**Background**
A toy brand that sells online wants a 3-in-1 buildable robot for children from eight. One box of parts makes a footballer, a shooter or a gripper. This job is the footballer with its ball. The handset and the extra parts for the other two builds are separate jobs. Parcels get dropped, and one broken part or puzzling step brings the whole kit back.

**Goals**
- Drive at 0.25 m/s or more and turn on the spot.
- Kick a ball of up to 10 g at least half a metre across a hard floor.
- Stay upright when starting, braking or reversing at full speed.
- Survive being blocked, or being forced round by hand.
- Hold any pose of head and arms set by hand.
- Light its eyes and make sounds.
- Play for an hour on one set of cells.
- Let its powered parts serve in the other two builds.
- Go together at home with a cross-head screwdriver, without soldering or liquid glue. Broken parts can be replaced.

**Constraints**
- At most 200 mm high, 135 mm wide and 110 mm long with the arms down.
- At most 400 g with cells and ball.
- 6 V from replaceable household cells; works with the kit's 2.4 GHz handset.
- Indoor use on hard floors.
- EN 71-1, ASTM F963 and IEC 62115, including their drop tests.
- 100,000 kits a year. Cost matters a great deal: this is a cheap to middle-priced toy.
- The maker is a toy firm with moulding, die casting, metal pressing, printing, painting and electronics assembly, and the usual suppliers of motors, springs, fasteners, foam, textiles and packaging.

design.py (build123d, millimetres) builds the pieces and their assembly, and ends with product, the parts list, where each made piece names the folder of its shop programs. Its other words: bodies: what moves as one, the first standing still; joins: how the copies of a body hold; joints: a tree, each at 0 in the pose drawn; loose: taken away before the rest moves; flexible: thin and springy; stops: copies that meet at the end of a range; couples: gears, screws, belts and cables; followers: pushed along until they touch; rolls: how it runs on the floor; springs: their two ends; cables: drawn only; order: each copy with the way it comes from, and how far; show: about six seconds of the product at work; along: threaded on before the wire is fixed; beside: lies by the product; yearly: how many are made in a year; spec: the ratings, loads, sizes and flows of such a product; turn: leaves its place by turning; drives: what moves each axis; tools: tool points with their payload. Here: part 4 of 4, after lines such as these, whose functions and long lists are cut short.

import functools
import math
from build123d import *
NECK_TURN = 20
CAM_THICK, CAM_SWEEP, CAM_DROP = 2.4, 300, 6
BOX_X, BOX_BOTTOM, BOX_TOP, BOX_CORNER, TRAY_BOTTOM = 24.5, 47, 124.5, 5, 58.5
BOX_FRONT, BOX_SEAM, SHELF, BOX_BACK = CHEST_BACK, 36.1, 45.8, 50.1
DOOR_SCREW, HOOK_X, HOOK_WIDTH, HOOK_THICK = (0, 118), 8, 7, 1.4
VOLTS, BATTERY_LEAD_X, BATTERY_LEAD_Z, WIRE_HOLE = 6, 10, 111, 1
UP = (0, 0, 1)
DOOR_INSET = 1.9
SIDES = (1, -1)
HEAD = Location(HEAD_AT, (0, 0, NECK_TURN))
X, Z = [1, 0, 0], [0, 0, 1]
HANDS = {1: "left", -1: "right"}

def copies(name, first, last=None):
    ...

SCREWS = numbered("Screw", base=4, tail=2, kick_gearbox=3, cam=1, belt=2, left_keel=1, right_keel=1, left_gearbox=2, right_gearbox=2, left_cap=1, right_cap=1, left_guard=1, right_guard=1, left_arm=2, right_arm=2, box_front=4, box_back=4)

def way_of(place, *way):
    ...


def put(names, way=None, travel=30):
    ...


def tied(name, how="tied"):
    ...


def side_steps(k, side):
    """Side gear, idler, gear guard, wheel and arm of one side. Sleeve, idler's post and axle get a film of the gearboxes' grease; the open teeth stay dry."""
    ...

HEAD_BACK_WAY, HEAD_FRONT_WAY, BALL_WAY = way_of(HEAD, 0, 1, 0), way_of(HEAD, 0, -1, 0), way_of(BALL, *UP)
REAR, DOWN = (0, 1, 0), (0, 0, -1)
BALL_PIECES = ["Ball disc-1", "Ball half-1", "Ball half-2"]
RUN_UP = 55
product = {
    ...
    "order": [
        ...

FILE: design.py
        {"group": "eyes", "steps": [put("Eye board-1"), put(["LED-1", "LED-2"], HEAD_FRONT_WAY, 10), put("Reflector-1", HEAD_FRONT_WAY, 15), put(copies("Short screw", 1, 2), HEAD_BACK_WAY, 10)]},
        {"group": "face", "steps": [put("Head front-1"), put("Visor-1", HEAD_BACK_WAY), put("@eyes", HEAD_BACK_WAY)]},
        {"group": "skull", "steps": [put("Head back-1"), put("Speaker-1", HEAD_FRONT_WAY)]},
        tied("O-ring-1", "opened"), put("@face", HEAD_FRONT_WAY, 40), tied("Head lead tie-1"), put("@skull", HEAD_BACK_WAY, 40), put(copies("Long screw", 1, 4), HEAD_BACK_WAY, 40),
        put("Crest-1", UP), put("Top block-1", UP),
        *(put(name, way_of(HEAD, s, 0, 0)) for k, s in enumerate(SIDES) for name in (f"Ear {HANDS[s]}-1", f"Ear disc-{k + 1}")),
        *side_steps(0, 1), *side_steps(1, -1),
        put("Box front-1", REAR), put(SCREWS["box_front"], REAR),

        {"group": "main board", "steps": [put("Main board-1"), put([*copies("Motor socket", 1, 3), "Head socket-1"], REAR, 10), put(["Switch-1", "Switch lever-1"], REAR, 10)]},
        put("@main board", REAR), put(copies("Short screw", 3, 4), REAR),
        # the maker solders the springs and the two leads to the contacts before these go in
        {"group": "cell bay", "steps": [put("Box back-1"), put("Door nut-1", (0, -1, 0), 10), put([*copies("Cell link", 1, 3), *copies("Cell terminal", 1, 2)], REAR), put(copies("Short screw", 5, 9), REAR), put(copies("Cell spring", 1, 4), REAR)]},
        put("@cell bay", REAR), put(SCREWS["box_back"], REAR),
        put("Motor plug-1", X, 15), put(["Motor plug-2", "Motor plug-3", "Head plug-1"], (-1, 0, 0), 15),
        put(copies("Cell", 1, 4), REAR),
        {"group": "door", "steps": [put("Battery door-1"), put("Door screw-1", REAR, 10), put("Door clip-1", X, 8)]},
        {"put": ["@door"], "turn": {"at": [0, SHELF + HOOK_THICK / 2, BOX_BOTTOM + DOOR_INSET], "axis": X, "angle": -4}, "path": [[0, 0.1, 1.8], [0, 20, 0]]},
        {"group": "ball", "steps": [put("Ball disc-1"), put("Ball half-1", BALL_WAY, 15), put("Ball half-2", [-v for v in BALL_WAY], 15)]}, put("@ball", UP, 40),
    ],
    "show": [
        {"light": True, "seconds": 0.4},
        {"move": {"neck": -NECK_TURN, "left shoulder": 25, "right shoulder": -45}, "seconds": 0.8},
        {"move": {"roll": RUN_UP, "ball": -RUN_UP}, "seconds": 1.2},
        {"move": {"kick cam": CAM_DROP}, "seconds": 0.2, "steady": True},
        {"move": {"kick cam": CAM_DROP + 2, "ball": 15 - RUN_UP}, "seconds": 0.04, "steady": True},
        {"move": {"kick cam": 360, "ball": 60}, "seconds": 1, "steady": True},
        {"move": {"kick cam": 720, "neck": -50, "left shoulder": -120, "right shoulder": -140}, "seconds": 1.2},
        {"move": {"roll": -30, "neck": 0, "left shoulder": 0, "right shoulder": 0}, "seconds": 1.4},
    ],
    "beside": BALL_PIECES,
    "spec": {"grams": 360, "volts": VOLTS, "size": [None, None, 177]},
}
